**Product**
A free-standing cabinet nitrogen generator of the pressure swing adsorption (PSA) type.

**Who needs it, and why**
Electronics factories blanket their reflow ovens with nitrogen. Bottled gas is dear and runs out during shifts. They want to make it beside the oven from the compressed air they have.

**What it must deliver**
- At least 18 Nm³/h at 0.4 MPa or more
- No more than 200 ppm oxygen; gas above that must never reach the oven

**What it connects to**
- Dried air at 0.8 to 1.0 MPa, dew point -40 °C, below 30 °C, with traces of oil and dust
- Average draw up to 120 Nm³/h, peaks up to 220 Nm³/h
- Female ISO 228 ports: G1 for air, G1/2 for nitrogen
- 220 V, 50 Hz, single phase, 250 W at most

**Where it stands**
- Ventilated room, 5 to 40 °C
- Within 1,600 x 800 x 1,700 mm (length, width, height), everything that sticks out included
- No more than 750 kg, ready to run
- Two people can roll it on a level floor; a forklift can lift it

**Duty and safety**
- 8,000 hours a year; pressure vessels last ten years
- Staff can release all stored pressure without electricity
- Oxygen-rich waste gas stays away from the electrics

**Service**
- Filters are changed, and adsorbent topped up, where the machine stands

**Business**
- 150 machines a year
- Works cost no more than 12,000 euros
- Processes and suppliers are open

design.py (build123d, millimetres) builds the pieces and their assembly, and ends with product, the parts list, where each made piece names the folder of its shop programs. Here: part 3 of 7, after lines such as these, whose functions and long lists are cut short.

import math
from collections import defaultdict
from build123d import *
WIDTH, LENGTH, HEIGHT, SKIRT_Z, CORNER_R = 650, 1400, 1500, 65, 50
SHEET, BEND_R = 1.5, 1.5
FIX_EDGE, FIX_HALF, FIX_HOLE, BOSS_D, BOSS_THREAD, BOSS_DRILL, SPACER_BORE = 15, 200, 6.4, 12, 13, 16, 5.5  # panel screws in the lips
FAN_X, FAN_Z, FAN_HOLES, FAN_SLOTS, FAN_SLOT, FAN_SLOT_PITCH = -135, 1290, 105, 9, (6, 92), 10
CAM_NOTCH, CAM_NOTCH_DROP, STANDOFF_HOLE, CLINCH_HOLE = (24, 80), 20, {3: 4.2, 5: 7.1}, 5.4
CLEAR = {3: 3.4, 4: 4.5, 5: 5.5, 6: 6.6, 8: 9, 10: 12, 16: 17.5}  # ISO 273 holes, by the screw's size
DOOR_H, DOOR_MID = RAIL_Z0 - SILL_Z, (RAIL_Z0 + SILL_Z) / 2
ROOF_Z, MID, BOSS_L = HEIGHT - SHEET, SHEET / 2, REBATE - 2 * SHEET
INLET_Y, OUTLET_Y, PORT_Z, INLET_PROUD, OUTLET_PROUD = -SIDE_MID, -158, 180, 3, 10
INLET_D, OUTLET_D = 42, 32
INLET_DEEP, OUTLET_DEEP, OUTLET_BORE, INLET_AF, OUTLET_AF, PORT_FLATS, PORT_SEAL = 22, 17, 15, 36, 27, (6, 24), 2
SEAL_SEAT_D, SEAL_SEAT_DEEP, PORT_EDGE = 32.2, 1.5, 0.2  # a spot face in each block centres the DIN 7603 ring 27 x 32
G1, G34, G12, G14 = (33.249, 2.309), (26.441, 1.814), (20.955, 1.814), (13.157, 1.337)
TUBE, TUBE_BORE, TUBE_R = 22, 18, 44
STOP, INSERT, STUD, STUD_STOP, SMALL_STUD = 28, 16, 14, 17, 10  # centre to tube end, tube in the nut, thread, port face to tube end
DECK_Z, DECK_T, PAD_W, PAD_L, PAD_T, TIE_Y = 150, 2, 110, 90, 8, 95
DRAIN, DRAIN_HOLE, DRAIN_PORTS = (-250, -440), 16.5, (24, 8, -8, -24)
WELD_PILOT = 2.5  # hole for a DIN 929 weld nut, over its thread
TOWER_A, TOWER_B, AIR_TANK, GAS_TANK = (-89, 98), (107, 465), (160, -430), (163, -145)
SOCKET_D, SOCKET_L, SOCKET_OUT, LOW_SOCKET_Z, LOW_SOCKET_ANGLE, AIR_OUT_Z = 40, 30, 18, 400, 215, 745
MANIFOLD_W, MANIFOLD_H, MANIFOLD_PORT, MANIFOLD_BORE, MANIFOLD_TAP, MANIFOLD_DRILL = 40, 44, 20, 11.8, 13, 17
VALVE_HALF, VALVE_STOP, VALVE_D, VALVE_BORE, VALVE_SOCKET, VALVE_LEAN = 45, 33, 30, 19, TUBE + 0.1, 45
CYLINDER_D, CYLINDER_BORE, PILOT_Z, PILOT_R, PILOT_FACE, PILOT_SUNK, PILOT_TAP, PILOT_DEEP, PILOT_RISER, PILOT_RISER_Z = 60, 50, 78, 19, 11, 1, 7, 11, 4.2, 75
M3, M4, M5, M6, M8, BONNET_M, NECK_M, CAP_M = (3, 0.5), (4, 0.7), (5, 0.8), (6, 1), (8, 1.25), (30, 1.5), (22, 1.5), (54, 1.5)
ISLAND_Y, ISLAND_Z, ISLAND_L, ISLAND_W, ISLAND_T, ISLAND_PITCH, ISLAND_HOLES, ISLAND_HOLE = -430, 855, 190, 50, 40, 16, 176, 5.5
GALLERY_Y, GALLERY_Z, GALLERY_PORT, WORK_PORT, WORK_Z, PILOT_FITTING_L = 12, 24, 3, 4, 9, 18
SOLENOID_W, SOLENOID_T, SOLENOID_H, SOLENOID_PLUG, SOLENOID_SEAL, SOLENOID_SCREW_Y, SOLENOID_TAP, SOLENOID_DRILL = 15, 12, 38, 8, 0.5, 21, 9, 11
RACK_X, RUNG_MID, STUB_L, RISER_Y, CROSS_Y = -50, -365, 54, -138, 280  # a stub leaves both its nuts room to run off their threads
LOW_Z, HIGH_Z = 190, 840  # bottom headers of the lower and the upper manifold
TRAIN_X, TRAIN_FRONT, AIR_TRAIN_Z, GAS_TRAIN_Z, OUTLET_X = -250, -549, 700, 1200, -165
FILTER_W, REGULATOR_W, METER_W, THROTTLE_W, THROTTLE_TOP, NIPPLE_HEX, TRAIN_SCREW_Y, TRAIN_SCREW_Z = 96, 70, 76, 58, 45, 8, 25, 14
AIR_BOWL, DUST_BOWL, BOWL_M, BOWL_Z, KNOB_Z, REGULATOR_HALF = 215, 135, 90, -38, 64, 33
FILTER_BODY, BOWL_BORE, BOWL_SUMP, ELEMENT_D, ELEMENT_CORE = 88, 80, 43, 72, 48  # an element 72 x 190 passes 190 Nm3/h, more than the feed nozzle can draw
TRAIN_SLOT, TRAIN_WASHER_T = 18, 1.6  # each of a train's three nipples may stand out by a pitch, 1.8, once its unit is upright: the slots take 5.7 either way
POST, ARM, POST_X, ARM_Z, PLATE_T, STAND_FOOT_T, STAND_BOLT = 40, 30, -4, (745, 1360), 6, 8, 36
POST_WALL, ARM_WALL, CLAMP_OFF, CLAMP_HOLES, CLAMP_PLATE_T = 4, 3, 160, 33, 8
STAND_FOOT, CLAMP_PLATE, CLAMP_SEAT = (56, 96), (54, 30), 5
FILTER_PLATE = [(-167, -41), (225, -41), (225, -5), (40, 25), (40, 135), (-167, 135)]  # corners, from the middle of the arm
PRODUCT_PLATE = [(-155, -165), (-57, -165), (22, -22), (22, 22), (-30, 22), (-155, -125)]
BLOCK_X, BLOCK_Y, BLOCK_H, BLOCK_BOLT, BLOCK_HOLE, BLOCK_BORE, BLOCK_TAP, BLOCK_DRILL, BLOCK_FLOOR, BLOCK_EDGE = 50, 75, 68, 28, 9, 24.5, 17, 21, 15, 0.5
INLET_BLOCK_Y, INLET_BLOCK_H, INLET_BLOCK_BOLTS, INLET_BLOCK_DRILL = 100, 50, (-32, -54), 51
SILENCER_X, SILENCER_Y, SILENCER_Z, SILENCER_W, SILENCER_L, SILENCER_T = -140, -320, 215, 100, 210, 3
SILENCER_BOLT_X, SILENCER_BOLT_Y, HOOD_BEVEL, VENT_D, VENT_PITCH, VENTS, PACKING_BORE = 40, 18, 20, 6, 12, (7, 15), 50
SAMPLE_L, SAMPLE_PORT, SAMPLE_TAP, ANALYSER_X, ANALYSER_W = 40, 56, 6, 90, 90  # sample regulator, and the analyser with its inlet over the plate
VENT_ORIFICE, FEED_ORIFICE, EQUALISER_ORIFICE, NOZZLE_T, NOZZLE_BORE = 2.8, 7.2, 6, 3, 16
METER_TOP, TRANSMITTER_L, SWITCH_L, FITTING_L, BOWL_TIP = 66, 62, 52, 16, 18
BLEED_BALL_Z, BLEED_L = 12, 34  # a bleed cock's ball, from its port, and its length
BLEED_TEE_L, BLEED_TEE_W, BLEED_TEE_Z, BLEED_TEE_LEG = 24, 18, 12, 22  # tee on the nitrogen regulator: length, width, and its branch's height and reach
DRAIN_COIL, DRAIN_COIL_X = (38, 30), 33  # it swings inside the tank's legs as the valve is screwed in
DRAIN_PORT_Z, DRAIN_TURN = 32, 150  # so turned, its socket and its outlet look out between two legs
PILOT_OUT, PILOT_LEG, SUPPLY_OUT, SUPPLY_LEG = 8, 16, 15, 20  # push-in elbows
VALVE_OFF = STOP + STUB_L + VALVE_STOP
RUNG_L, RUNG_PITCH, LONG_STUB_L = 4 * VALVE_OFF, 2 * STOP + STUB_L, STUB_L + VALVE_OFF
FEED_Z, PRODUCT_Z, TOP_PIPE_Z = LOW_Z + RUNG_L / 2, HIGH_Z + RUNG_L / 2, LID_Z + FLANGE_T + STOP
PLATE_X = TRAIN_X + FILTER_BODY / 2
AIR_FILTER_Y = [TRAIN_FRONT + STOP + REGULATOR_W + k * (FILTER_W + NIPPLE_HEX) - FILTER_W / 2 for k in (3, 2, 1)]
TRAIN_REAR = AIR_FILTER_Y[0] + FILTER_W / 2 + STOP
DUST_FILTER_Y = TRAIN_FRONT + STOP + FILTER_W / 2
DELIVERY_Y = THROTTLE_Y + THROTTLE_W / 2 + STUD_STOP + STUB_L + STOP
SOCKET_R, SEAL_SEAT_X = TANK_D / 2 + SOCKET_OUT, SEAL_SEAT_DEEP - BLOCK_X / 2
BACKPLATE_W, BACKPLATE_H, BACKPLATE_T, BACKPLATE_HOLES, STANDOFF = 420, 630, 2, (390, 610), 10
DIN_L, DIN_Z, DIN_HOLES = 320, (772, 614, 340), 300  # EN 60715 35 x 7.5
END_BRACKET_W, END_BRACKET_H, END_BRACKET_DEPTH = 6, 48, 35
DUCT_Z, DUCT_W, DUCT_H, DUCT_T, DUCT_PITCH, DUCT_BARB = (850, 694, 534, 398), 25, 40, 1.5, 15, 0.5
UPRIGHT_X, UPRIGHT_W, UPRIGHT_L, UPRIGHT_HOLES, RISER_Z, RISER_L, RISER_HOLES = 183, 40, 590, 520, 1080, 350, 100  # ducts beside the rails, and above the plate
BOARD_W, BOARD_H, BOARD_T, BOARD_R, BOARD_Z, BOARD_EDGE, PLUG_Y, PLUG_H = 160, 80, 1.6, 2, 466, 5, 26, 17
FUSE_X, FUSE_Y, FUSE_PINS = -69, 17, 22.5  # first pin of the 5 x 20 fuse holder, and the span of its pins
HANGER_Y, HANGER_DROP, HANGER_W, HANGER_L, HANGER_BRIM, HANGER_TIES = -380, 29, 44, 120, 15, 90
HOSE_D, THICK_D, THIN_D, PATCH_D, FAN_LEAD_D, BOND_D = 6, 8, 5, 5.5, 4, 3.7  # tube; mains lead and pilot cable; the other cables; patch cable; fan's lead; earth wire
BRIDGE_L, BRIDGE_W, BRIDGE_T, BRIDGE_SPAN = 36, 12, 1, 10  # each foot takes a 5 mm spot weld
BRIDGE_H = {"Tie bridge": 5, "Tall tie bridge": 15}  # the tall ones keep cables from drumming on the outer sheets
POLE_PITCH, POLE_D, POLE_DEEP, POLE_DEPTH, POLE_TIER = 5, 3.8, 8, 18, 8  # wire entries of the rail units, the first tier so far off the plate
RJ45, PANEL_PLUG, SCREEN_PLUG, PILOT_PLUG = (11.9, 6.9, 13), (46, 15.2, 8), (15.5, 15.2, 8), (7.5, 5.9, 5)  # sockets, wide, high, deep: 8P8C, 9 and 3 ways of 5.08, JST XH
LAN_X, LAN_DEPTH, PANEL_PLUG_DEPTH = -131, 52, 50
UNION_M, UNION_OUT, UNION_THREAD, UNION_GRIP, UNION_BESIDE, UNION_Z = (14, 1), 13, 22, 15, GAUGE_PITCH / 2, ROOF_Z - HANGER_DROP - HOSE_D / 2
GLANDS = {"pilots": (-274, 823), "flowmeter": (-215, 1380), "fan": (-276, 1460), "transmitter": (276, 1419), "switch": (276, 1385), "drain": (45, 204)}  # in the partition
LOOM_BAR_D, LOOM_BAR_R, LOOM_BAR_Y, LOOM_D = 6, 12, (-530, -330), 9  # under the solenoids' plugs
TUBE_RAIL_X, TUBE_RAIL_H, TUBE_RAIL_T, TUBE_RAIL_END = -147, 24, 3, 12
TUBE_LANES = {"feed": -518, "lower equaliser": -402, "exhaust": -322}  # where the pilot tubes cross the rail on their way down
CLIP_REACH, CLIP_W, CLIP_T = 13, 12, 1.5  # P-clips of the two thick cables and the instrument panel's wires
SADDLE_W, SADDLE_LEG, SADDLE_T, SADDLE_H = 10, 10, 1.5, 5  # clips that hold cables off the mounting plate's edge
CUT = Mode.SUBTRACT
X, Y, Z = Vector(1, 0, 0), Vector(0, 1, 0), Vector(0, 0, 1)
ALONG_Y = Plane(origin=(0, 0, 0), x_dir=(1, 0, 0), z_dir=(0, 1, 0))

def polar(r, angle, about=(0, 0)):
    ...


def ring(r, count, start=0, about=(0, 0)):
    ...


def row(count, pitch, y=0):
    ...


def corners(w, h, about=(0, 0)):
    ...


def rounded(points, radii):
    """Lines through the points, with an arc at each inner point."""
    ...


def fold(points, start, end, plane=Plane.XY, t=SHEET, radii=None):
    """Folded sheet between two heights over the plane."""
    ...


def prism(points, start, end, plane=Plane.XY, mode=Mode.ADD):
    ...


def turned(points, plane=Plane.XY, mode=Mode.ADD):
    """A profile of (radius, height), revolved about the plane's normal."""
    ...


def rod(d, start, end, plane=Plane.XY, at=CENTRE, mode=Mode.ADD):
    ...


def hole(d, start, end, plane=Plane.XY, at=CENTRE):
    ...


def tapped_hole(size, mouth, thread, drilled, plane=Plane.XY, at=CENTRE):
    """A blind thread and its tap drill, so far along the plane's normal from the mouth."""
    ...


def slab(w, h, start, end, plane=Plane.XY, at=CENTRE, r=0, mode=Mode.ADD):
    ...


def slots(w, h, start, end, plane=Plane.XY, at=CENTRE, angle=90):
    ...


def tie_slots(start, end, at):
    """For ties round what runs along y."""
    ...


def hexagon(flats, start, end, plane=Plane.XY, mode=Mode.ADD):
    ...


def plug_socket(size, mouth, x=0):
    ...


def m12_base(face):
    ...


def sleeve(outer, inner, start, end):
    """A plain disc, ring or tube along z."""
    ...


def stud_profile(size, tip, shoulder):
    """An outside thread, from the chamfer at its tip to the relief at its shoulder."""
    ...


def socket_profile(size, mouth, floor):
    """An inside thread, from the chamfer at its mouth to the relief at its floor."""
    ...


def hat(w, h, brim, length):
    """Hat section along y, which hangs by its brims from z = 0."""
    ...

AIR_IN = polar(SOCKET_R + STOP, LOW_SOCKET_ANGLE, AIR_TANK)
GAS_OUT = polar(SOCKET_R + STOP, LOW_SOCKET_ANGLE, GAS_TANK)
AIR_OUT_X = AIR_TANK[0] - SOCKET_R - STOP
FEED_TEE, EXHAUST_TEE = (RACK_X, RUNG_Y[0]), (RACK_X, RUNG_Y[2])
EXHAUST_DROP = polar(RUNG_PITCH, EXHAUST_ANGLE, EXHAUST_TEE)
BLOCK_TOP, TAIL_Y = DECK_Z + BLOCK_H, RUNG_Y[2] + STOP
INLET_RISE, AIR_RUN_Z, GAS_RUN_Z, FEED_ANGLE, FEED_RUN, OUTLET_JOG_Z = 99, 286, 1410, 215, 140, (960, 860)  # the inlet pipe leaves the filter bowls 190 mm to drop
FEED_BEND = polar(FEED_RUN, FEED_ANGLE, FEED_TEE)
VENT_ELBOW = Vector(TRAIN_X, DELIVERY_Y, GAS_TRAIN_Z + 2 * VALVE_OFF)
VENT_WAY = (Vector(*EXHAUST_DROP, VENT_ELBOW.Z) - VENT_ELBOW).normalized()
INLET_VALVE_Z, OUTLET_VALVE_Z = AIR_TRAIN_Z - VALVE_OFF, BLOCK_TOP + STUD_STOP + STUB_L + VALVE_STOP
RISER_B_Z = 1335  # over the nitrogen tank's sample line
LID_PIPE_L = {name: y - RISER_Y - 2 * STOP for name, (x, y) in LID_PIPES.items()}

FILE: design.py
ROUTES = {  # corner points of each pipe, from one tube end to the other
    "Inlet pipe": [(TRAIN_X, INLET_Y + BLOCK_Y / 2 + STUD_STOP, PORT_Z), (TRAIN_X, TRAIN_REAR - INLET_RISE, PORT_Z), (TRAIN_X, TRAIN_REAR, PORT_Z + INLET_RISE),
                   (TRAIN_X, TRAIN_REAR, INLET_VALVE_Z - VALVE_STOP)],
    "Air tank pipe": [(TRAIN_X, TRAIN_FRONT, AIR_TRAIN_Z - STOP), (TRAIN_X, TRAIN_FRONT, AIR_RUN_Z), (*AIR_IN, AIR_RUN_Z), (*AIR_IN, LOW_SOCKET_Z - STOP)],
    "Feed pipe": [(AIR_OUT_X, AIR_TANK[1] - STOP, AIR_OUT_Z), (AIR_OUT_X, FEED_BEND[1], AIR_OUT_Z), (*FEED_BEND, FEED_Z), (*polar(STOP, FEED_ANGLE, FEED_TEE), FEED_Z)],
    "Exhaust pipe": [(*EXHAUST_DROP, FEED_Z - STOP), (*EXHAUST_DROP, SILENCER_Z), (SILENCER_X, SILENCER_Y + SILENCER_T + SOCKET_OUT + STUD_STOP, SILENCER_Z)],
    "Vent pipe": [tuple(VENT_ELBOW + VENT_WAY * STOP), (*EXHAUST_DROP, VENT_ELBOW.Z), (*EXHAUST_DROP, FEED_Z + STOP)],
    "Lower pipe A": [(RACK_X, TAIL_Y, LOW_Z + RUNG_L), (RACK_X, RISER_Y, LOW_Z + RUNG_L), (TOWER_A[0], RISER_Y, LOW_Z), (TOWER_A[0], TOWER_A[1] - STOP, LOW_Z)],
    "Lower pipe B": [(RACK_X, TAIL_Y, LOW_Z), (RACK_X, CROSS_Y, LOW_Z), (TOWER_B[0], CROSS_Y, LOW_Z), (TOWER_B[0], TOWER_B[1] - STOP, LOW_Z)],
    "Upper pipe A": [(RACK_X, TAIL_Y, HIGH_Z), (RACK_X, RISER_Y, HIGH_Z), (TOWER_A[0], RISER_Y, HIGH_Z + VALVE_OFF), (TOWER_A[0], RISER_Y, TOP_PIPE_Z - STOP)],
    "Upper pipe B": [(RACK_X, TAIL_Y, HIGH_Z + RUNG_L), (RACK_X, RISER_Y, HIGH_Z + RUNG_L), (TOWER_B[0], RISER_Y, RISER_B_Z), (TOWER_B[0], RISER_Y, TOP_PIPE_Z - STOP)],
    "Nitrogen pipe": [(*GAS_OUT, LOW_SOCKET_Z + STOP), (*GAS_OUT, GAS_RUN_Z), (TRAIN_X, TRAIN_FRONT, GAS_RUN_Z), (TRAIN_X, TRAIN_FRONT, GAS_TRAIN_Z + STOP)],
    "Outlet pipe": [(TRAIN_X, DELIVERY_Y, GAS_TRAIN_Z - VALVE_OFF - VALVE_STOP), (TRAIN_X, DELIVERY_Y, OUTLET_JOG_Z[0]), (OUTLET_X, OUTLET_Y, OUTLET_JOG_Z[1]),
                    (OUTLET_X, OUTLET_Y, OUTLET_VALVE_Z + VALVE_STOP)],
}


def pipe(name):
    """A bent pipe, about its first end."""
    points = [Vector(*p) - Vector(*ROUTES[name][0]) for p in ROUTES[name]]
    with BuildPart() as part:
        with BuildSketch(Plane(points[0], z_dir=points[1])):
            Circle(TUBE / 2)
            Circle(TUBE_BORE / 2, mode=CUT)
        sweep(path=Wire(rounded(points, [TUBE_R] * len(points))))
    return part.part


def make_inlet_pipe():
    return pipe("Inlet pipe")


def make_air_tank_pipe():
    return pipe("Air tank pipe")


def make_feed_pipe():
    return pipe("Feed pipe")


def make_exhaust_pipe():
    return pipe("Exhaust pipe")


def make_vent_pipe():
    """Takes impure nitrogen to the exhaust: it mixes with the oxygen-rich gas in the silencer, and leaves under the deck."""
    return pipe("Vent pipe")


def make_lower_pipe_a():
    return pipe("Lower pipe A")


def make_lower_pipe_b():
    return pipe("Lower pipe B")


def make_upper_pipe_a():
    return pipe("Upper pipe A")


def make_upper_pipe_b():
    return pipe("Upper pipe B")


def lid_pipe(name):
    """Its elbow sits on the upright end of the upper pipe: with that one nut undone, pipe and elbow rise with the lid, straight out through the hatch."""
    return sleeve(TUBE, TUBE_BORE, 0, LID_PIPE_L[name])


def make_lid_pipe_a():
    return lid_pipe("Lid pipe A")


def make_lid_pipe_b():
    return lid_pipe("Lid pipe B")


def make_nitrogen_pipe():
    return pipe("Nitrogen pipe")


def make_outlet_pipe():
    return pipe("Outlet pipe")


def make_short_stub():
    return sleeve(TUBE, TUBE_BORE, 0, STUB_L)


def make_long_stub():
    return sleeve(TUBE, TUBE_BORE, 0, LONG_STUB_L)


def nozzle(length, orifice):
    """A valve's stub with an orifice in a web at its free end."""
    with BuildPart() as part:
        rod(TUBE, 0, length)
        chamfer(part.edges().filter_by(GeomType.CIRCLE), 0.3)
        hole(NOZZLE_BORE, 0, length - NOZZLE_T)
        hole(orifice, 0, length)
    return part.part


def make_vent_nozzle():
    """Passes the rated 20 Nm3/h at 0.5 MPa, so that purity is proved at the flow that is delivered."""
    return nozzle(STUB_L, VENT_ORIFICE)


def make_feed_nozzle():
    """Holds the first rush of air to 182 Nm3/h, within the filters' rating: 0.09 m/s in the bed, which lifts at 0.2."""
    return nozzle(STUB_L, FEED_ORIFICE)


def make_equaliser_nozzle():
    """The two of them level the towers in 6 s, at 0.15 m/s in the neck."""
    return nozzle(LONG_STUB_L, EQUALISER_ORIFICE)


def tube_nut(plane, stop=STOP):
    rod(26, stop - 15, stop, plane)
    hexagon(36, stop - 3, stop + INSERT, plane)
    hole(TUBE, stop, stop + INSERT, plane)


def union(ways, centre=(0, 0, 0), stud=False):
    """Forged fitting with a cutting-ring end toward each of the ways; stud: a G3/4 leg downward."""
    legs = [Plane(centre, Y.cross(way), way) for way in ways]
    with BuildPart() as part:
        slab(27, 27, centre[2] - 13.5, centre[2] + 13.5)
        for plane in legs:
            tube_nut(plane)
        if stud:
            rod(G34[0], -STUD, STOP - 13)
            hexagon(32, 0, 7)
            hole(TUBE_BORE, -STUD, STOP - 9)
        for plane in legs:
            hole(TUBE_BORE, 9, STOP, plane)
        slab(19, 19, centre[2] - 9.5, centre[2] + 9.5, mode=CUT)
    return part.part


def make_stud_connector():
    with BuildPart() as part:
        rod(G34[0], -STUD, 0)
        hexagon(32, 0, 9)
        tube_nut(Plane.XY, STUD_STOP)
        hole(TUBE_BORE, -STUD, STUD_STOP)
    return part.part


def make_hex_nipple():
    with BuildPart() as part:
        rod(G34[0], -STUD, NIPPLE_HEX + STUD)
        hexagon(32, 0, NIPPLE_HEX)
        hole(TUBE_BORE, -STUD, NIPPLE_HEX + STUD)
    return part.part


def make_ball_valve():
    with BuildPart() as part:
        hexagon(38, -19, 19, Plane.YZ)
        for way in (X, -X):
            tube_nut(Plane((0, 0, 0), Y, way), VALVE_STOP)
        rod(18, 0, 28)
        Sphere(15, mode=CUT)
        hole(TUBE_BORE, -VALVE_STOP, VALVE_STOP, Plane.YZ)
        hole(9.1, 0, 28)
    return part.part


def make_ball_valve_lever():
    with BuildPart() as part:
        Sphere(14.95)
        rod(9, 0, 28.1)
        rod(18, 28.1, 31)
        slab(88, 14, 28.1, 31, at=[(42, 0)], r=6)
        hexagon(13, 31, 36)
        hole(TUBE_BORE, -15, 15, Plane.YZ)
    return part.part


def make_bleed_cock():
    with BuildPart() as part:
        rod(G14[0], -SMALL_STUD, 0)
        hexagon(19, 0, BLEED_L)
        with Locations((0, 0, BLEED_BALL_Z)):
            Sphere(6, mode=CUT)
        hole(6, -SMALL_STUD, BLEED_L)
        hole(G14[0], BLEED_L - SMALL_STUD - 1, BLEED_L)
        hole(5.1, 0, 10, Plane.XZ, [(0, BLEED_BALL_Z)])
    return part.part


def make_bleed_handle():
    """About its ball; the stem runs along z."""
    with BuildPart() as part:
        Sphere(5.95)
        rod(5, 0, 9.6)
        rod(10, 9.6, 19)
        slab(20, 4, 11, 19, r=1.5)
        hole(6, -6, 6, Plane.YZ)
    return part.part

def make_filter_head():
    """Flow along +x: the inlet leads down the spigot into the element, the outlet draws from round it."""
    a = FILTER_W / 2
    with BuildPart() as part:
        slab(FILTER_W, FILTER_BODY, -15, 22, r=10)
        rod(FILTER_W, BOWL_Z, -15)
        slab(36, 26, 22, 48, r=6)  # clogging indicator
        hole(BOWL_M, BOWL_Z, -20)
        rod(26, -32, -20)
        for s in (-1, 1):
            hole(G34[0], s * (a - STUD - 1), s * a, Plane.YZ)
        hole(TUBE_BORE + 2, -a, 9.5, Plane.YZ)
        hole(TUBE_BORE, -32, 0)
        slab(13, 26, -20, 8, at=[(27.5, 0)], r=3, mode=CUT)
        for s in (-1, 1):
            hole(6, s * (FILTER_BODY / 2 - 10), s * FILTER_BODY / 2, Plane.XZ, [(k * TRAIN_SCREW_Y, TRAIN_SCREW_Z) for k in (-1, 1)])
    return part.part


def filter_bowl(depth):
    foot, r, bore = BOWL_Z - depth, FILTER_W / 2 - 1, BOWL_BORE / 2
    with BuildPart() as part:
        turned([(bore, -24), (BOWL_M / 2, -24), (BOWL_M / 2, BOWL_Z), (r, BOWL_Z), (r - 2, foot + 16), (30, foot), (8, foot), (8, foot - BOWL_TIP), (3, foot - BOWL_TIP), (3, foot - 4),
                (0, foot - 4), (0, foot + 4), (28, foot + 4), (bore - 0.5, foot + 18)])
    return part.part


def filter_element(depth):
    foot, r, core = BOWL_Z - depth + BOWL_SUMP, ELEMENT_D / 2, ELEMENT_CORE / 2
    with BuildPart() as part:
        turned([(12.6, -20), (16, -20), (16, -32), (r, -34), (r, foot), (0, foot), (0, foot + 5), (core, foot + 5), (core, -39), (12.6, -39)])
        for angle in (45, 135):
            slots(3, -foot - 56, -r - 1, r + 1, Plane.XZ.rotated((0, 0, angle)), [(0, foot / 2 - 17)])  # open area of the porous medium
    return part.part


def make_regulator():
    a = REGULATOR_W / 2
    with BuildPart() as part:
        slab(REGULATOR_W, 2 * REGULATOR_HALF, -26, 24, r=8)
        turned([(0, -40), (18, -40), (20, -26), (30, 24), (30, 32), (19, 58), (19, KNOB_Z), (14, KNOB_Z), (14, KNOB_Z + 20), (0, KNOB_Z + 20)])
        hole(TUBE_BORE, -a, a, Plane.YZ)
        hole(G14[0], REGULATOR_HALF - SMALL_STUD - 1, REGULATOR_HALF, Plane.XZ)  # gauge port
        hole(4, 0, REGULATOR_HALF, Plane.XZ)
        for s in (-1, 1):
            hole(G34[0], s * (a - STUD - 1), s * a, Plane.YZ)
    return part.part


def make_regulator_knob():
    with BuildPart() as part:
        turned([(14.05, 0), (22, 0), (21, 32), (19, 34), (0, 34), (0, 20.5), (14.05, 20.5)])
        hole(5, 8, 34, at=ring(22.5, 12, 15))
    return part.part


def make_bleed_tee():
    """On the nitrogen regulator's gauge port: the gauge line goes straight on, and the hand cock hangs from the branch."""
    a, branch = BLEED_TEE_W / 2, [(0, BLEED_TEE_Z)]
    with BuildPart() as part:
        rod(G14[0], -SMALL_STUD, 0)
        slab(BLEED_TEE_LEG + a, BLEED_TEE_W, 0, BLEED_TEE_L, at=[((BLEED_TEE_LEG - a) / 2, 0)], r=1)
        hole(5, -SMALL_STUD, BLEED_TEE_L)
        hole(5, 0, BLEED_TEE_LEG, Plane.YZ, branch)
        hole(G14[0], BLEED_TEE_L - SMALL_STUD - 1, BLEED_TEE_L)
        hole(G14[0], BLEED_TEE_LEG - SMALL_STUD - 1, BLEED_TEE_LEG, Plane.YZ, branch)
    return part.part


def make_sample_regulator():
    with BuildPart() as part:
        rod(G14[0], -SMALL_STUD, 0)
        hexagon(19, 0, SAMPLE_L)
        hole(G14[0], SAMPLE_L - SMALL_STUD - 1, SAMPLE_L)
        hole(4, -SMALL_STUD, SAMPLE_L)
    return part.part


def make_flowmeter():
    a = METER_W / 2
    with BuildPart() as part:
        hexagon(38, -a, a, Plane.YZ)
        slab(56, 46, 12, METER_TOP, r=4)
        m12_base(Plane.XY.offset(METER_TOP))
        hole(TUBE_BORE, -a, a, Plane.YZ)
        for s in (-1, 1):
            hole(G34[0], s * (a - STUD - 1), s * a, Plane.YZ)
    return part.part


def make_flow_valve():
    """Flow along +x. It is set to 20 Nm3/h on the meter, and keeps a large user or an empty line from overdrawing the beds."""
    a = THROTTLE_W / 2
    with BuildPart() as part:
        hexagon(36, -a, a, Plane.YZ)
        rod(G34[0], -a - STUD, -a, Plane.YZ)
        hexagon(22, 0, THROTTLE_TOP)
        hole(6, -a, a, Plane.YZ)  # the needle's seat
        hole(TUBE_BORE, -a - STUD, -5, Plane.YZ)
        hole(G34[0], a - STUD - 1, a, Plane.YZ)
        hole(8.1, THROTTLE_TOP - 20, THROTTLE_TOP)
    return part.part


def make_flow_knob():
    with BuildPart() as part:
        turned([(0, -20), (4, -20), (4, 8), (10, 8), (22, 14), (22, 26), (20, 28), (0, 28)])
        hole(8, 8, 28, at=ring(24, 8, 22.5))
    return part.part


def tapping(d, height, bore, plug=False):
    """A small unit on a G1/4 stud: relief valve, switch, transmitter or push-in fitting."""
    with BuildPart() as part:
        rod(G14[0], -SMALL_STUD, 0)
        hexagon(17, 0, 7)
        rod(d, 7, height)
        chamfer(part.edges().group_by(Axis.Z)[-1], d / 12)
        hole(bore, -SMALL_STUD, height if d < 17 else 5)
        if plug:
            m12_base(Plane.XY.offset(height))
    return part.part


DRAIN_OUTLET, DRAIN_SOCKET = (Plane((x, -DRAIN_COIL[1] / 2, DRAIN_PORT_Z), X, -Y) for x in (0, DRAIN_COIL_X))


def make_drain_valve():
    with BuildPart() as part:
        rod(G34[0], -STUD, 0)
        hexagon(32, 0, 10)
        slab(30, 30, 10, 52, r=3)
        slab(*DRAIN_COIL, 14, 50, at=[(DRAIN_COIL_X, 0)], r=4)
        hole(6, -STUD, 24)
        hole(G14[0], -SMALL_STUD - 1, 0, DRAIN_OUTLET)
        m12_base(DRAIN_SOCKET)
    return part.part


def make_drain_plug():
    with BuildPart() as part:
        rod(G34[0], -STUD, 0)
        hexagon(32, 0, 10)
    return part.part


def make_drain_collector():
    with BuildPart() as part:
        slab(24, 70, 0, 22, r=4)
        rod(16, -24, 0)
        hole(8, -24, 10)
        hole(7, -30, 30, Plane.XZ, [(0, 9)])
        hole(6, 9, 22, at=[(0, y) for y in DRAIN_PORTS])
    return part.part


def make_port_block():
    """Turns the line from the sill's port upward; both ends are ISO 228 G3/4."""
    port = [(0, PORT_Z - DECK_Z)]
    with BuildPart() as part:
        slab(BLOCK_X, BLOCK_Y, 0, BLOCK_H)
        chamfer(part.edges().group_by(Axis.Z)[-1], BLOCK_EDGE)
        hole(G34[0], BLOCK_H - BLOCK_TAP, BLOCK_H)
        hole(BLOCK_BORE, BLOCK_FLOOR, BLOCK_H)
        hole(G34[0], -BLOCK_X / 2, BLOCK_TAP - BLOCK_X / 2, Plane.YZ, port)
        hole(BLOCK_BORE, -BLOCK_X / 2, BLOCK_DRILL - BLOCK_X / 2, Plane.YZ, port)
        hole(SEAL_SEAT_D, -BLOCK_X / 2, SEAL_SEAT_X, Plane.YZ, port)
        hole(BLOCK_HOLE, 0, BLOCK_H, at=[(0, -BLOCK_BOLT), (0, BLOCK_BOLT)])
    return part.part


def make_inlet_block():
    """Turns the air from the sill's port rearward, low under the filter bowls; both ends are ISO 228 G3/4."""
    port, rear = [(0, PORT_Z - DECK_Z)], BLOCK_Y / 2
    with BuildPart() as part:
        slab(BLOCK_X, INLET_BLOCK_Y, 0, INLET_BLOCK_H, at=[(0, rear - INLET_BLOCK_Y / 2)])
        chamfer(part.edges().group_by(Axis.Z)[-1], BLOCK_EDGE)
        hole(G34[0], -rear, BLOCK_TAP - rear, Plane.XZ, port)
        hole(BLOCK_BORE, -rear, INLET_BLOCK_DRILL - rear, Plane.XZ, port)
        hole(G34[0], -BLOCK_X / 2, BLOCK_TAP - BLOCK_X / 2, Plane.YZ, port)
        hole(BLOCK_BORE, -BLOCK_X / 2, BLOCK_DRILL - BLOCK_X / 2, Plane.YZ, port)
        hole(SEAL_SEAT_D, -BLOCK_X / 2, SEAL_SEAT_X, Plane.YZ, port)
        hole(BLOCK_HOLE, 0, INLET_BLOCK_H, at=[(0, y) for y in INLET_BLOCK_BOLTS])
    return part.part


INLET_L = WIDTH / 2 + INLET_PROUD + TRAIN_X + SEAL_SEAT_X - PORT_SEAL
OUTLET_L = WIDTH / 2 + OUTLET_PROUD + OUTLET_X + SEAL_SEAT_X - PORT_SEAL


def port(d, length, bore, thread, depth, flats):
    """Female socket that reaches from its block through the sill."""
    with BuildPart() as part:
        turned([(bore / 2, -STUD), *stud_profile(G34, -STUD, 0), (d / 2 - PORT_EDGE, 0), (d / 2, PORT_EDGE), (d / 2, length - 1), (d / 2 - 1, length),
                *socket_profile(thread, length, length - depth), (bore / 2, length - depth)])
        slab(10, d, *PORT_FLATS, at=[(s * (flats / 2 + 5), 0) for s in (-1, 1)], mode=CUT)
    return part.part


def make_air_inlet():
    return port(INLET_D, INLET_L, TUBE_BORE, G1, INLET_DEEP, INLET_AF)  # ISO 228 G1


def make_nitrogen_outlet():
    return port(OUTLET_D, OUTLET_L, OUTLET_BORE, G12, OUTLET_DEEP, OUTLET_AF)  # ISO 228 G1/2


SILENCER_H = SILENCER_Z + SILENCER_W / 2 - DECK_Z


def hood(inset):
    """The silencer's section, so far inside its skin."""
    a, cut = SILENCER_W / 2 - inset, HOOD_BEVEL
    return [(-a, SILENCER_H), (-a, inset + cut), (cut - a, inset), (a - cut, inset), (a, inset + cut), (a, SILENCER_H)]


def make_silencer_shell():
    """A hood over the vents in the deck: the oxygen-rich exhaust leaves under the machine."""
    with BuildPart() as part:
        fold(hood(MID), -SILENCER_L, 0, ALONG_Y)
    return part.part


def make_silencer_packing():
    with BuildPart() as part:
        prism(hood(SHEET + 0.2), -SILENCER_L, 0, ALONG_Y)
        hole(PACKING_BORE, -SILENCER_L, 0, ALONG_Y, [(0, SILENCER_W / 2)])
    return part.part


def silencer_end(opening):
    t, drop = SILENCER_T, SILENCER_Z - DECK_Z
    with BuildPart() as part:
        fold([(t / 2, SILENCER_W / 2 + 5), (t / 2, t / 2 - drop), (SILENCER_BOLT_Y + 12, t / 2 - drop)], -SILENCER_W / 2 - 5, SILENCER_W / 2 + 5, Plane.YZ, t)
        hole(CLEAR[8], -drop, t - drop, at=[(s * SILENCER_BOLT_X, SILENCER_BOLT_Y) for s in (-1, 1)])
        if opening:
            hole(opening, 0, t, ALONG_Y)
    return part.part


def make_silencer_inlet_end():
    return silencer_end(SOCKET_D)


def make_silencer_blind_end():
    return silencer_end(0)


# ---------------------------------------------------------------- stand

CLAMP_Z = [z + s * CLAMP_OFF for z in (FEED_Z, PRODUCT_Z) for s in (-1, 1)]
POST_Z = DECK_Z + STAND_FOOT_T
POST_L = ARM_Z[1] + ARM / 2 + 8 - POST_Z


def make_stand_foot():
    with BuildPart() as part:
        slab(*STAND_FOOT, 0, STAND_FOOT_T, r=4)
        hole(CLEAR[8], 0, STAND_FOOT_T, at=[(0, -STAND_BOLT), (0, STAND_BOLT)])
    return part.part


def make_stand_post():
    with BuildPart() as part:
        slab(POST, POST, 0, POST_L, r=POST_WALL)
        slab(POST - 2 * POST_WALL, POST - 2 * POST_WALL, 0, POST_L, mode=CUT)
    return part.part


def make_post_plug():
    bore = POST - 2 * POST_WALL
    with BuildPart() as part:
        slab(POST, POST, 0, 4, r=POST_WALL)
        slab(bore, bore, -12, 0, r=2)
        slab(bore - 4, bore - 4, -12, 1, r=1, mode=CUT)
    return part.part


def make_stand_arm():
    length = POST_X - POST / 2 - PLATE_X - PLATE_T
    with BuildPart() as part:
        slab(ARM, ARM, 0, length, r=ARM_WALL)
        slab(ARM - 2 * ARM_WALL, ARM - 2 * ARM_WALL, 0, length, mode=CUT)
    return part.part


AIR_SCREWS = [(y + s * TRAIN_SCREW_Y, AIR_TRAIN_Z + TRAIN_SCREW_Z) for y in AIR_FILTER_Y for s in (-1, 1)]
GAS_SCREWS = [(DUST_FILTER_Y + s * TRAIN_SCREW_Y, GAS_TRAIN_Z + TRAIN_SCREW_Z) for s in (-1, 1)]
ISLAND_SCREWS = [(ISLAND_Y + s * ISLAND_HOLES / 2, ISLAND_Z) for s in (-1, 1)]


def make_filter_plate():
    """Carries the air filters and, above them, the solenoids; about the middle of its arm."""
    own = lambda points: [(y - RUNG_MID, z - ARM_Z[0]) for y, z in points]
    with BuildPart() as part:
        prism(FILTER_PLATE, 0, PLATE_T)
        fillet(part.edges().filter_by(Axis.Z), 5)
        hole(CLEAR[6], 0, PLATE_T)
        slots(CLEAR[6], TRAIN_SLOT, 0, PLATE_T, at=own(AIR_SCREWS), angle=0)
        hole(M5[0], 0, PLATE_T, at=own(ISLAND_SCREWS))
    return part.part


def make_product_plate():
    with BuildPart() as part:
        prism(PRODUCT_PLATE, 0, PLATE_T)
        fillet(part.edges().filter_by(Axis.Z), 5)
        hole(CLEAR[6], 0, PLATE_T)
        slots(CLEAR[6], TRAIN_SLOT, 0, PLATE_T, at=[(y - RUNG_MID, z - ARM_Z[1]) for y, z in GAS_SCREWS], angle=0)
    return part.part


LOOM_BAR_X = GLANDS["pilots"][0] + (LOOM_D + LOOM_BAR_D) / 2
LOOM_BAR = [(0, 0, 0), (LOOM_BAR_X - PLATE_X, 0, 0), (LOOM_BAR_X - PLATE_X, LOOM_BAR_Y[1] - LOOM_BAR_Y[0], 0), (0, LOOM_BAR_Y[1] - LOOM_BAR_Y[0], 0)]


def make_loom_bar():
    """A bow of rod on the filter plate, to which the solenoids' leads are tied."""
    with BuildPart() as part:
        with BuildSketch(Plane.YZ):
            Circle(LOOM_BAR_D / 2)
        sweep(path=Wire(rounded(LOOM_BAR, [LOOM_BAR_R] * 2)))
    return part.part


def make_tube_rail():
    """Stands across the lower arm, and holds the five pilot tubes that go down."""
    lanes = [y - RUNG_MID for y in TUBE_LANES.values()]
    with BuildPart() as part:
        slab(max(lanes) - min(lanes) + 2 * TUBE_RAIL_END, TUBE_RAIL_H, 0, TUBE_RAIL_T, at=[((max(lanes) + min(lanes)) / 2, 0)], r=4)
        tie_slots(0, TUBE_RAIL_T, [(x, 0) for x in lanes])
    return part.part


CLAMP_HALF = POST_X - POST / 2 - CLAMP_PLATE_T - RACK_X


def make_clamp_plate():
    with BuildPart() as part:
        slab(*CLAMP_PLATE, 0, CLAMP_PLATE_T, r=3)
        hole(M6[0], 0, CLAMP_PLATE_T, at=ring(CLAMP_HOLES / 2, 2))
    return part.part


def make_pipe_clamp():
    """One half of a DIN 3015-1 clamp of group 3; the pipe runs along y."""
    with BuildPart() as part:
        slab(50, 30, 0.4, CLAMP_HALF, r=4)
        hole(TUBE, -15, 15, ALONG_Y)
        hole(CLEAR[6], 0, CLAMP_HALF, at=ring(CLAMP_HOLES / 2, 2))
        hole(11, CLAMP_SEAT, CLAMP_HALF, at=ring(CLAMP_HOLES / 2, 2))
    return part.part


# ---------------------------------------------------------------- pilot manifold

ISLAND_PORTS = [x for x, y in row(10, ISLAND_PITCH)]
SOLENOID_SCREWS, SOLENOID_PORTS = ring(SOLENOID_SCREW_Y, 2, 90), [(0, k * GALLERY_Y) for k in (-1, 0, 1)]
SOLENOID_SOCKET = Plane((0, -6, SOLENOID_H + SOLENOID_PLUG / 2), X, -Y)


def stations(*heights):
    """Places under each solenoid, row by row and to and fro."""
    return [(x, y) for k, y in enumerate(heights) for x in ISLAND_PORTS[::(-1) ** k]]


def make_pilot_manifold():
    """The galleries end in ISO 228 G1/4; the working ports leave by the upper edge in M5."""
    end, galleries = ISLAND_L / 2, row(2, 2 * GALLERY_Y, GALLERY_Z)
    with BuildPart() as part:
        slab(ISLAND_L, ISLAND_W, 0, ISLAND_T)
        chamfer(part.edges().group_by(Axis.Z)[-1], BLOCK_EDGE)
        hole(MANIFOLD_BORE, -end, end, Plane.YZ, galleries)
        for s in (-1, 1):
            hole(G14[0], s * end, s * (end - MANIFOLD_TAP), Plane.YZ, galleries)
        hole(GALLERY_PORT, GALLERY_Z, ISLAND_T, at=stations(-GALLERY_Y, GALLERY_Y))
        hole(WORK_PORT, WORK_Z, ISLAND_T, at=stations(0))
        tapped_hole(M5, -ISLAND_W / 2, PILOT_TAP, ISLAND_W / 2 + WORK_PORT, Plane.XZ, stations(WORK_Z))
        tapped_hole(M3, ISLAND_T, -SOLENOID_TAP, -SOLENOID_DRILL, at=stations(-SOLENOID_SCREW_Y, SOLENOID_SCREW_Y))
        hole(ISLAND_HOLE, 0, ISLAND_T, at=row(2, ISLAND_HOLES))
    return part.part


def make_pilot_solenoid():
    """At rest it joins the working port to the exhaust."""
    with BuildPart() as part:
        slab(SOLENOID_W, ISLAND_W - 1, 0, SOLENOID_T, r=1.5)
        slab(SOLENOID_W, 26, SOLENOID_T, SOLENOID_H, r=2.5)
        slab(10, 12, SOLENOID_H, SOLENOID_H + SOLENOID_PLUG, r=1)
        plug_socket(PILOT_PLUG, SOLENOID_SOCKET)
        hole(3.2, 0, SOLENOID_T, at=SOLENOID_SCREWS)
        hole(GALLERY_PORT, 0, 6, at=SOLENOID_PORTS)
        slots(WORK_PORT, GALLERY_Y + WORK_PORT, 4, 7, at=[(0, GALLERY_Y / 2)])
    return part.part


def make_pilot_gasket():
    with BuildPart() as part:
        slab(SOLENOID_W, ISLAND_W - 1, 0, SOLENOID_SEAL, r=1.5)
        hole(3.2, 0, SOLENOID_SEAL, at=SOLENOID_SCREWS)
        hole(WORK_PORT, 0, SOLENOID_SEAL, at=SOLENOID_PORTS)
    return part.part


def make_pilot_fitting():
    with BuildPart() as part:
        rod(M5[0], -4, 0)
        hexagon(10, 0, 6)
        rod(9.8, 6, PILOT_FITTING_L)
        hole(2.5, -4, 4)
        hole(6, 4, PILOT_FITTING_L)
    return part.part


def make_supply_elbow():
    with BuildPart() as part:
        rod(G14[0], -SMALL_STUD, 0)
        hexagon(17, 0, 7)
        slab(13, 13, 7, SUPPLY_OUT + 6.5, r=3)
        rod(12, 0, SUPPLY_LEG, Plane.YZ, [(0, SUPPLY_OUT)])
        hole(5, -SMALL_STUD, SUPPLY_OUT)
        hole(6, -3, SUPPLY_LEG, Plane.YZ, [(0, SUPPLY_OUT)])
    return part.part


def make_gallery_plug():
    with BuildPart() as part:
        rod(G14[0], -SMALL_STUD, 0)
        rod(18, 0, 3)
        hexagon(6, -4, 3, mode=CUT)
    return part.part


def make_pilot_muffler():
    with BuildPart() as part:
        rod(G14[0], -SMALL_STUD, 0)
        hexagon(17, 0, 6)
        turned([(0, 6), (7, 6), (5.5, 26), (0, 26)])
        hole(7, -SMALL_STUD, 23)
        slots(2, 13, -8, 8, Plane.YZ, [(0, 15)])  # open area of the porous cone
    return part.part


# ---------------------------------------------------------------- electrics

DIN_SCREWS = [(s * DIN_HOLES / 2, z) for z in DIN_Z for s in (-1, 1)]
DUCT_SCREWS = [*((s * DIN_HOLES / 2, z) for z in DUCT_Z for s in (-1, 1)), *corners(2 * UPRIGHT_X, UPRIGHT_HOLES, (0, DOOR_MID))]
RISER_SCREWS = [(-UPRIGHT_X, RISER_Z + s * RISER_HOLES / 2) for s in (-1, 1)]
BOARD_HOLES = [(i * (BOARD_W / 2 - BOARD_EDGE), j * (BOARD_H / 2 - BOARD_EDGE)) for i in (-1, 0, 1) for j in (-1, 1)]
BOARD_SCREWS = [(x, BOARD_Z + y) for x, y in BOARD_HOLES]
EARTH_STUD, CABINET_EARTH, DOOR_EARTH, PANEL_EARTH, DECK_EARTH, LUG_T, LUG_L = (0, 272), (250, 235), (170, 300), (170, 1050), (60, -640), 0.8, 16
DOOR_TIE, EDGE_CLIP_X = (120, 450), -179  # where the door's earth wire leaves the plate, and where cables come onto it
RAIL_UNITS = {  # rail, x, width, height, depth
    "Stop relay": (0, -105, 23, 96, 84), "Panel socket": (0, -60, 49, 60, 76), "Power supply": (0, 0, 70, 90, 58), "Breaker": (0, 82.5, 36, 82, 68),
    "Isolator": (0, 127.5, 36, 82, 68),
    "Controller": (1, -75, 130, 100, 78), "Analogue module": (1, 15, 46, 100, 78), "Oxygen analyser": (1, ANALYSER_X, ANALYSER_W, 100, 66),
    "Fuse terminal": (2, -105, 8, 56, 56), "Terminal strip": (2, -37.5, 120, 46, 48), "Earth terminals": (2, 75, 45, 46, 48), "Mains terminals": (2, 105, 15, 46, 48),
}


def numbered(letter, first, last):
    return " ".join(f"{letter}{k}" for k in range(first, last + 1))


POLES = {  # x of the first terminal, then the row on top and the row underneath: "-" is a gap, and "/" starts a second tier
    "Stop relay": (-110, "A1 A2 13 / - S34", "S11 S12 14 / S21 S22 Y32"),
    "Panel socket": (-80, "", numbered("", 1, 9)),
    "Power supply": (-20, "- - - - - - L N PE", "V+ - V-"),
    "Breaker": (75, "2 - - 4", "1 - - 3"),
    "Isolator": (120, "1 - - 3", "2 - - 4"),
    "Controller": (-125, f"L+ M FE 1M {numbered('I', 1, 18)} S+", f"2L+ 2M - {numbered('Q', 1, 14)} 3M"),
    "Analogue module": (-5, "U1 I1 M1 U2 I2 M2 U3 I3 M3 / - S1 - - S2 - - S3", "L+ M - - - - U4 I4 M4"),
    "Oxygen analyser": (70, "", "I+ I- - L+ M"),
    "Fuse terminal": (-105, "1", "2"),
    "Terminal strip": (-95, f"{numbered('M', 1, 12)} {numbered('P', 1, 12)}", f"{numbered('M', 13, 24)} {numbered('P', 13, 24)}"),
    "Earth terminals": (55, numbered("E", 1, 9), f"{numbered('E', 10, 17)} PE"),
    "Mains terminals": (100, "N1 - L1", "N - L"),
}
UNIT_SOCKETS = {"Controller": (RJ45, LAN_X, LAN_DEPTH), "Panel socket": (PANEL_PLUG, RAIL_UNITS["Panel socket"][1], PANEL_PLUG_DEPTH)}  # on top: size, x, depth


def poles(unit):
    """For each terminal of a rail unit: on top (1) or underneath (-1), x, and depth."""
    first, *rows = POLES[unit]
    return {name: (side, first + k * POLE_PITCH, POLE_DEPTH + tier * POLE_TIER) for side, tiers in zip((1, -1), rows)
            for tier, names in enumerate(tiers.split("/")) for k, name in enumerate(names.split()) if name != "-"}


def make_mounting_plate():
    own = lambda points: [(x, z - DOOR_MID) for x, z in points]
    with BuildPart() as part:
        slab(BACKPLATE_W, BACKPLATE_H, -BACKPLATE_T, 0, r=5)
        hole(6, -BACKPLATE_T, 0, at=corners(*BACKPLATE_HOLES))
        hole(CLINCH_HOLE, -BACKPLATE_T, 0, at=own([*DIN_SCREWS, *DUCT_SCREWS]))
        hole(STANDOFF_HOLE[3], -BACKPLATE_T, 0, at=own(BOARD_SCREWS))
        hole(FIX_HOLE, -BACKPLATE_T, 0, at=own([EARTH_STUD]))
        tie_slots(-BACKPLATE_T, 0, own([DOOR_TIE]))
    return part.part


def make_din_rail():
    half = [(13.5, 0), (13.5, 6.5), (17.5, 6.5), (17.5, 7.5), (12.5, 7.5), (12.5, 1)]
    with BuildPart() as part:
        prism([*half, *((-y, z) for y, z in half[::-1])], -DIN_L / 2, DIN_L / 2, Plane.YZ)
        hole(CLEAR[4], 0, 1, at=ring(DIN_HOLES / 2, 2))
    return part.part


def rail_housing(w, h, depth):
    """A stepped housing that hooks over the rail."""
    half = [(h / 2, 4.5), (h / 2, depth - 16), (h / 3.6, depth - 16), (h / 3.6, depth)]
    hook = [(16, 4.5), (16, 6.5), (17.5, 6.5), (17.5, 7.5)]
    prism([*half, *((-y, z) for y, z in half[::-1])], -w / 2, w / 2, Plane.YZ)
    prism([*hook, *((-y, z) for y, z in hook[::-1])], -w / 2, w / 2, Plane.YZ, CUT)


def make_end_bracket():
    with BuildPart() as part:
        rail_housing(END_BRACKET_W, END_BRACKET_H, END_BRACKET_DEPTH)
    return part.part


def rail_unit(name):
    middle, w, h, depth = RAIL_UNITS[name][1:]
    with BuildPart() as part:
        rail_housing(w, h, depth)
        for s in (-1, 1):
            if entries := [(x - middle, -z) for side, x, z in poles(name).values() if side == s]:
                hole(POLE_D, s * (h / 2 - POLE_DEEP), s * h / 2, ALONG_Y, entries)
                hole(POLE_D, depth - 21, depth - 16, at=[(x, s * (h / 2 - POLE_PITCH + POLE_DEPTH + z)) for x, z in entries])  # their screws
        if name in UNIT_SOCKETS:
            size, x, z = UNIT_SOCKETS[name]
            plug_socket(size, Plane((x - middle, h / 2, z), X, Y))
        if name in ("Isolator", "Breaker"):
            slab(w - 6, 7, depth, depth + 9, at=[(0, 6)], r=2)
        if name == "Oxygen analyser":
            slab(60, 22, depth - 1, depth, at=[(0, 12)], mode=CUT)  # display
            rod(14, depth, depth + 12, at=[(25, -14)])  # sample needle valve
            hole(M5[0], w / 2 - SAMPLE_TAP, w / 2, Plane.YZ, [(0, SAMPLE_PORT)])
            hole(3, w / 2 - SAMPLE_TAP, w / 2, Plane.YZ, [(-18, SAMPLE_PORT)])  # the sample's way out
    return part.part


def duct(length, width, holes, branches=()):
    """Slotted wire duct along x; at the branches its fingers are broken out."""
    a, top, count = width / 2, DUCT_H - DUCT_T, int(length / 2 / DUCT_PITCH - 0.5)
    half = [(a, 0), (a, top - 4), (a - DUCT_BARB, top - 4), (a - DUCT_BARB, top - 2), (a, top - 2), (a, top), (a - DUCT_T, top), (a - DUCT_T, DUCT_T)]
    with BuildPart() as part:
        prism([*half, *((-y, z) for y, z in half[::-1])], -length / 2, length / 2, Plane.YZ)
        slab(10, width, 10, DUCT_H, at=[(DUCT_PITCH * k, 0) for k in range(-count, count + 1)], mode=CUT)
        for x in branches:
            slab(2 * DUCT_PITCH, width, 10, DUCT_H, at=[(DUCT_PITCH * round(x / DUCT_PITCH), 0)], mode=CUT)
        hole(CLEAR[4], 0, DUCT_T, at=ring(holes / 2, 2))
    return part.part


def duct_lid(length, width):
    a, top = width / 2, DUCT_H - DUCT_T
    half = [(a + 1, DUCT_H), (a + 1, top - 4), (a, top - 4), (a - DUCT_BARB, top - 2.5), (a - DUCT_BARB, top - 2), (a, top - 2), (a, top)]
    with BuildPart() as part:
        prism([*half, *((-y, z) for y, z in half[::-1])], -length / 2, length / 2, Plane.YZ)
    return part.part


def make_cable_hanger():
    """Spot welded under the roof; a gauge line is tied under it, low enough to clear the roof's rib."""
    section = hat(HANGER_W, HANGER_DROP, HANGER_BRIM, HANGER_L)
    with BuildPart() as part:
        add(section)
        tie_slots(-HANGER_DROP, SHEET - HANGER_DROP, ring(HANGER_TIES / 2, 2, 90))
    return part.part


def tie_bridge(name):
    """The cable lies on it along x, and the tie passes under it."""
    half = [(BRIDGE_L / 2, BRIDGE_T / 2), ((BRIDGE_SPAN + BRIDGE_T) / 2, BRIDGE_T / 2), ((BRIDGE_SPAN + BRIDGE_T) / 2, BRIDGE_H[name] - BRIDGE_T / 2)]
    with BuildPart() as part:
        fold([*half, *((-x, z) for x, z in half[::-1])], -BRIDGE_W / 2, BRIDGE_W / 2, Plane.XZ, BRIDGE_T)
    return part.part


def make_edge_clip():
    """Pushed along -y onto the plate's edge; the cable lies on it along y, and the tie passes through it."""
    with BuildPart() as part:
        slab(SADDLE_W, SADDLE_LEG + SADDLE_T, -BACKPLATE_T - SADDLE_T, SADDLE_H, at=[(0, (SADDLE_T - SADDLE_LEG) / 2)])
        fillet(part.edges().filter_by(Axis.X).group_by(Axis.Z)[-1], SADDLE_T)
        slab(SADDLE_W, SADDLE_LEG, -BACKPLATE_T, 0, at=[(0, -SADDLE_LEG / 2)], mode=CUT)
        slab(SADDLE_W, 5.5, SADDLE_T, SADDLE_H - SADDLE_T, at=[(0, (SADDLE_T - SADDLE_LEG) / 2)], mode=CUT)
    return part.part


def make_cord_clip():
    """About its screw; the lead runs along y."""
    loop = [(-CLIP_REACH, -THICK_D / 2 - CLIP_T)]
    with BuildPart() as part:
        rod(THICK_D + 2 * CLIP_T, -CLIP_W / 2, CLIP_W / 2, ALONG_Y, loop)
        slab(CLIP_REACH + CLIP_W / 2, CLIP_W, 0, 2 * CLIP_T, at=[(CLIP_W / 4 - CLIP_REACH / 2, 0)])
        hole(THICK_D, -CLIP_W / 2, CLIP_W / 2, ALONG_Y, loop)
        hole(5.3, 0, 2 * CLIP_T)
    return part.part


def make_driver_board():
    """Twelve fused low-side switches, each with lamp and flyback diode, for the pilot and drain solenoids."""
    with BuildPart() as part:
        slab(BOARD_W, BOARD_H, 0, BOARD_T, r=BOARD_R)
        hole(3.2, 0, BOARD_T, at=BOARD_HOLES)
        hole(2.7, 0, BOARD_T, at=[(FUSE_X, FUSE_Y - FUSE_PINS / 2)])  # the fuse holder's peg
    return part.part


def make_earth_lug():
    with BuildPart() as part:
        rod(10, 0, LUG_T)
        slab(4, 10, 0, LUG_T, at=[(0, 5)])
        slab(5, 8, 0, 4, at=[(0, LUG_L - 4)])
        hole(5.3, 0, LUG_T)
    return part.part


def make_fan_guard():
    with BuildPart() as part:
        slab(120, 120, 0, 2, r=6)
        slots(*FAN_SLOT, 0, 2, at=row(FAN_SLOTS, FAN_SLOT_PITCH))
        hole(CLEAR[4], 0, 2, at=corners(FAN_HOLES, FAN_HOLES))
    return part.part


def make_small_gland():
    with BuildPart() as part:
        turned([(0, -8), (6, -8), (6, 5), (8, 5), (8, 15), (5.5, 20), (0, 20)])
        hexagon(15, 0, 3)
        hole(7, -8, 10)
        hole(THIN_D, 10, 20)
    return part.part

def make_bulkhead_union():
    with BuildPart() as part:
        rod(UNION_M[0], -UNION_THREAD, 0)
        hexagon(17, 0, 5)
        rod(12, 5, UNION_OUT)
        hole(4, -UNION_THREAD, UNION_OUT)
        hole(HOSE_D, -UNION_THREAD, UNION_GRIP - UNION_THREAD)
        hole(HOSE_D, UNION_OUT - UNION_GRIP, UNION_OUT)
    return part.part


def make_fan_frame():
    with BuildPart() as part:
        slab(120, 120, 0, 25, r=6)
        hole(115, 0, 25)
        slab(118, 6, 0, 3)
        slab(6, 118, 0, 3)
        turned([(0, 0), (20, 0), (20, 4), (4, 4), (4, 22.1), (6, 22.1), (6, 24), (0, 24)])
        hole(CLEAR[4], 0, 25, at=corners(FAN_HOLES, FAN_HOLES))
    return part.part


def make_fan_rotor():
    with BuildPart() as part:
        rod(42, 4, 22)
        for k in range(7):
            out = Vector(*polar(1, 360 * k / 7))
            prism([(-9, 6), (-7, 6), (9, 20), (7, 20)], 17, 55, Plane((0, 0, 0), Z.cross(out), out))
        hole(8.1, 4, 22)
    return part.part


# ---------------------------------------------------------------- standard parts

FLATS = {3: 5.5, 4: 7, 5: 8, 6: 10, 8: 13, 10: 16, 16: 24}


def hex_bolt(d, length):
    with BuildPart() as part:
        rod(d, -length, 0)
        hexagon(FLATS[d], 0, {6: 4, 8: 5.3, 10: 6.4, 16: 10}[d])
    return part.part


def flange_bolt(d, length):
    high, flange = {5: (5.4, 11.8), 8: (8.1, 18)}[d]
    with BuildPart() as part:
        turned([(0, -length), (d / 2, -length), (d / 2, 0), (flange / 2, 0), (flange / 2, 1), (d / 2, 2), (0, 2)])
        hexagon(FLATS[d], 0, high)
    return part.part


def cap_screw(d, length):
    with BuildPart() as part:
        rod(d, -length, 0)
        rod({5: 8.5, 6: 10, 8: 13}[d], 0, d)
        hexagon({5: 4, 6: 5, 8: 6}[d], 0.45 * d, d, mode=CUT)
    return part.part


def pan_screw(d, length):
    across, high = {3: (5.6, 2.4), 4: (8, 3.1), 5: (9.5, 3.7)}[d]
    with BuildPart() as part:
        rod(across, 0, high)
        fillet(part.edges().group_by(Axis.Z)[-1], high / 2)
        rod(d, -length, 0)
        slab(0.9 * d, 0.2 * d, high / 2, high, mode=CUT)
        slab(0.2 * d, 0.9 * d, high / 2, high, mode=CUT)
    return part.part


def set_screw(d, length):
    with BuildPart() as part:
        rod(d, -length, 0)
        hexagon(d / 2, -2.3, 0, mode=CUT)
    return part.part


def nut(d, high, flats=None, collar=0):
    with BuildPart() as part:
        hexagon(flats or FLATS[d], 0, high)
        if collar:
            rod(1.5 * d, high, high + collar)
        hole(d, 0, high + collar)
    return part.part


def flange_nut(d, high, flange):
    with BuildPart() as part:
        hexagon(FLATS[d], 0, high)
        turned([(0, 0), (flange / 2, 0), (flange / 2, 1), (d / 2, 2), (0, 2)])
        hole(d, 0, high)
    return part.part


def weld_stud(d, length):
    with BuildPart() as part:
        rod(d + 1.5, 0, 1)
        rod(d, 0, length)
    return part.part


def weld_nut(d, high, flats):
    with BuildPart() as part:
        hexagon(flats, 0, high)
        rod(d + WELD_PILOT - 0.1, -0.9, 0)
        hole(d, -0.9, high)
    return part.part


def clinch_nut(d, shank, body):
    with BuildPart() as part:
        turned([(d / 2, -0.9), (shank / 2, -0.9), (shank / 2, 0), (body / 2, 0), (body / 2, 2), (d / 2, 2)])
    return part.part


def o_ring(bore, cord):
    with BuildPart() as part:
        Torus((bore + cord) / 2, cord / 2)
    return part.part


# ---------------------------------------------------------------- where each copy goes, and in which order

AT, JOINS, BODIES = defaultdict(list), [], {"frame": []}
JOINTS, STOPS, DRIVES, SPRINGS, BENDS, PILOTS = [], [], [], [], [], {}


def frame(origin, z=Z, x=None):
    return Plane(origin, x or (Y if abs(z.X) > 0.99 else X), z).location


def spot(where, *point):
    return (where * Pos(*(point or (0, 0, 0)))).position


def way(where, direction=Z):
    return spot(where, *direction) - spot(where)


def xyz(v):
    return [round(c, 4) for c in v]


def place(piece, where):
    AT[piece].append(where)
    return f"{piece}-{len(AT[piece])}"


def join(kind, first, *others):
    JOINS.extend([first, other, kind] for other in others)
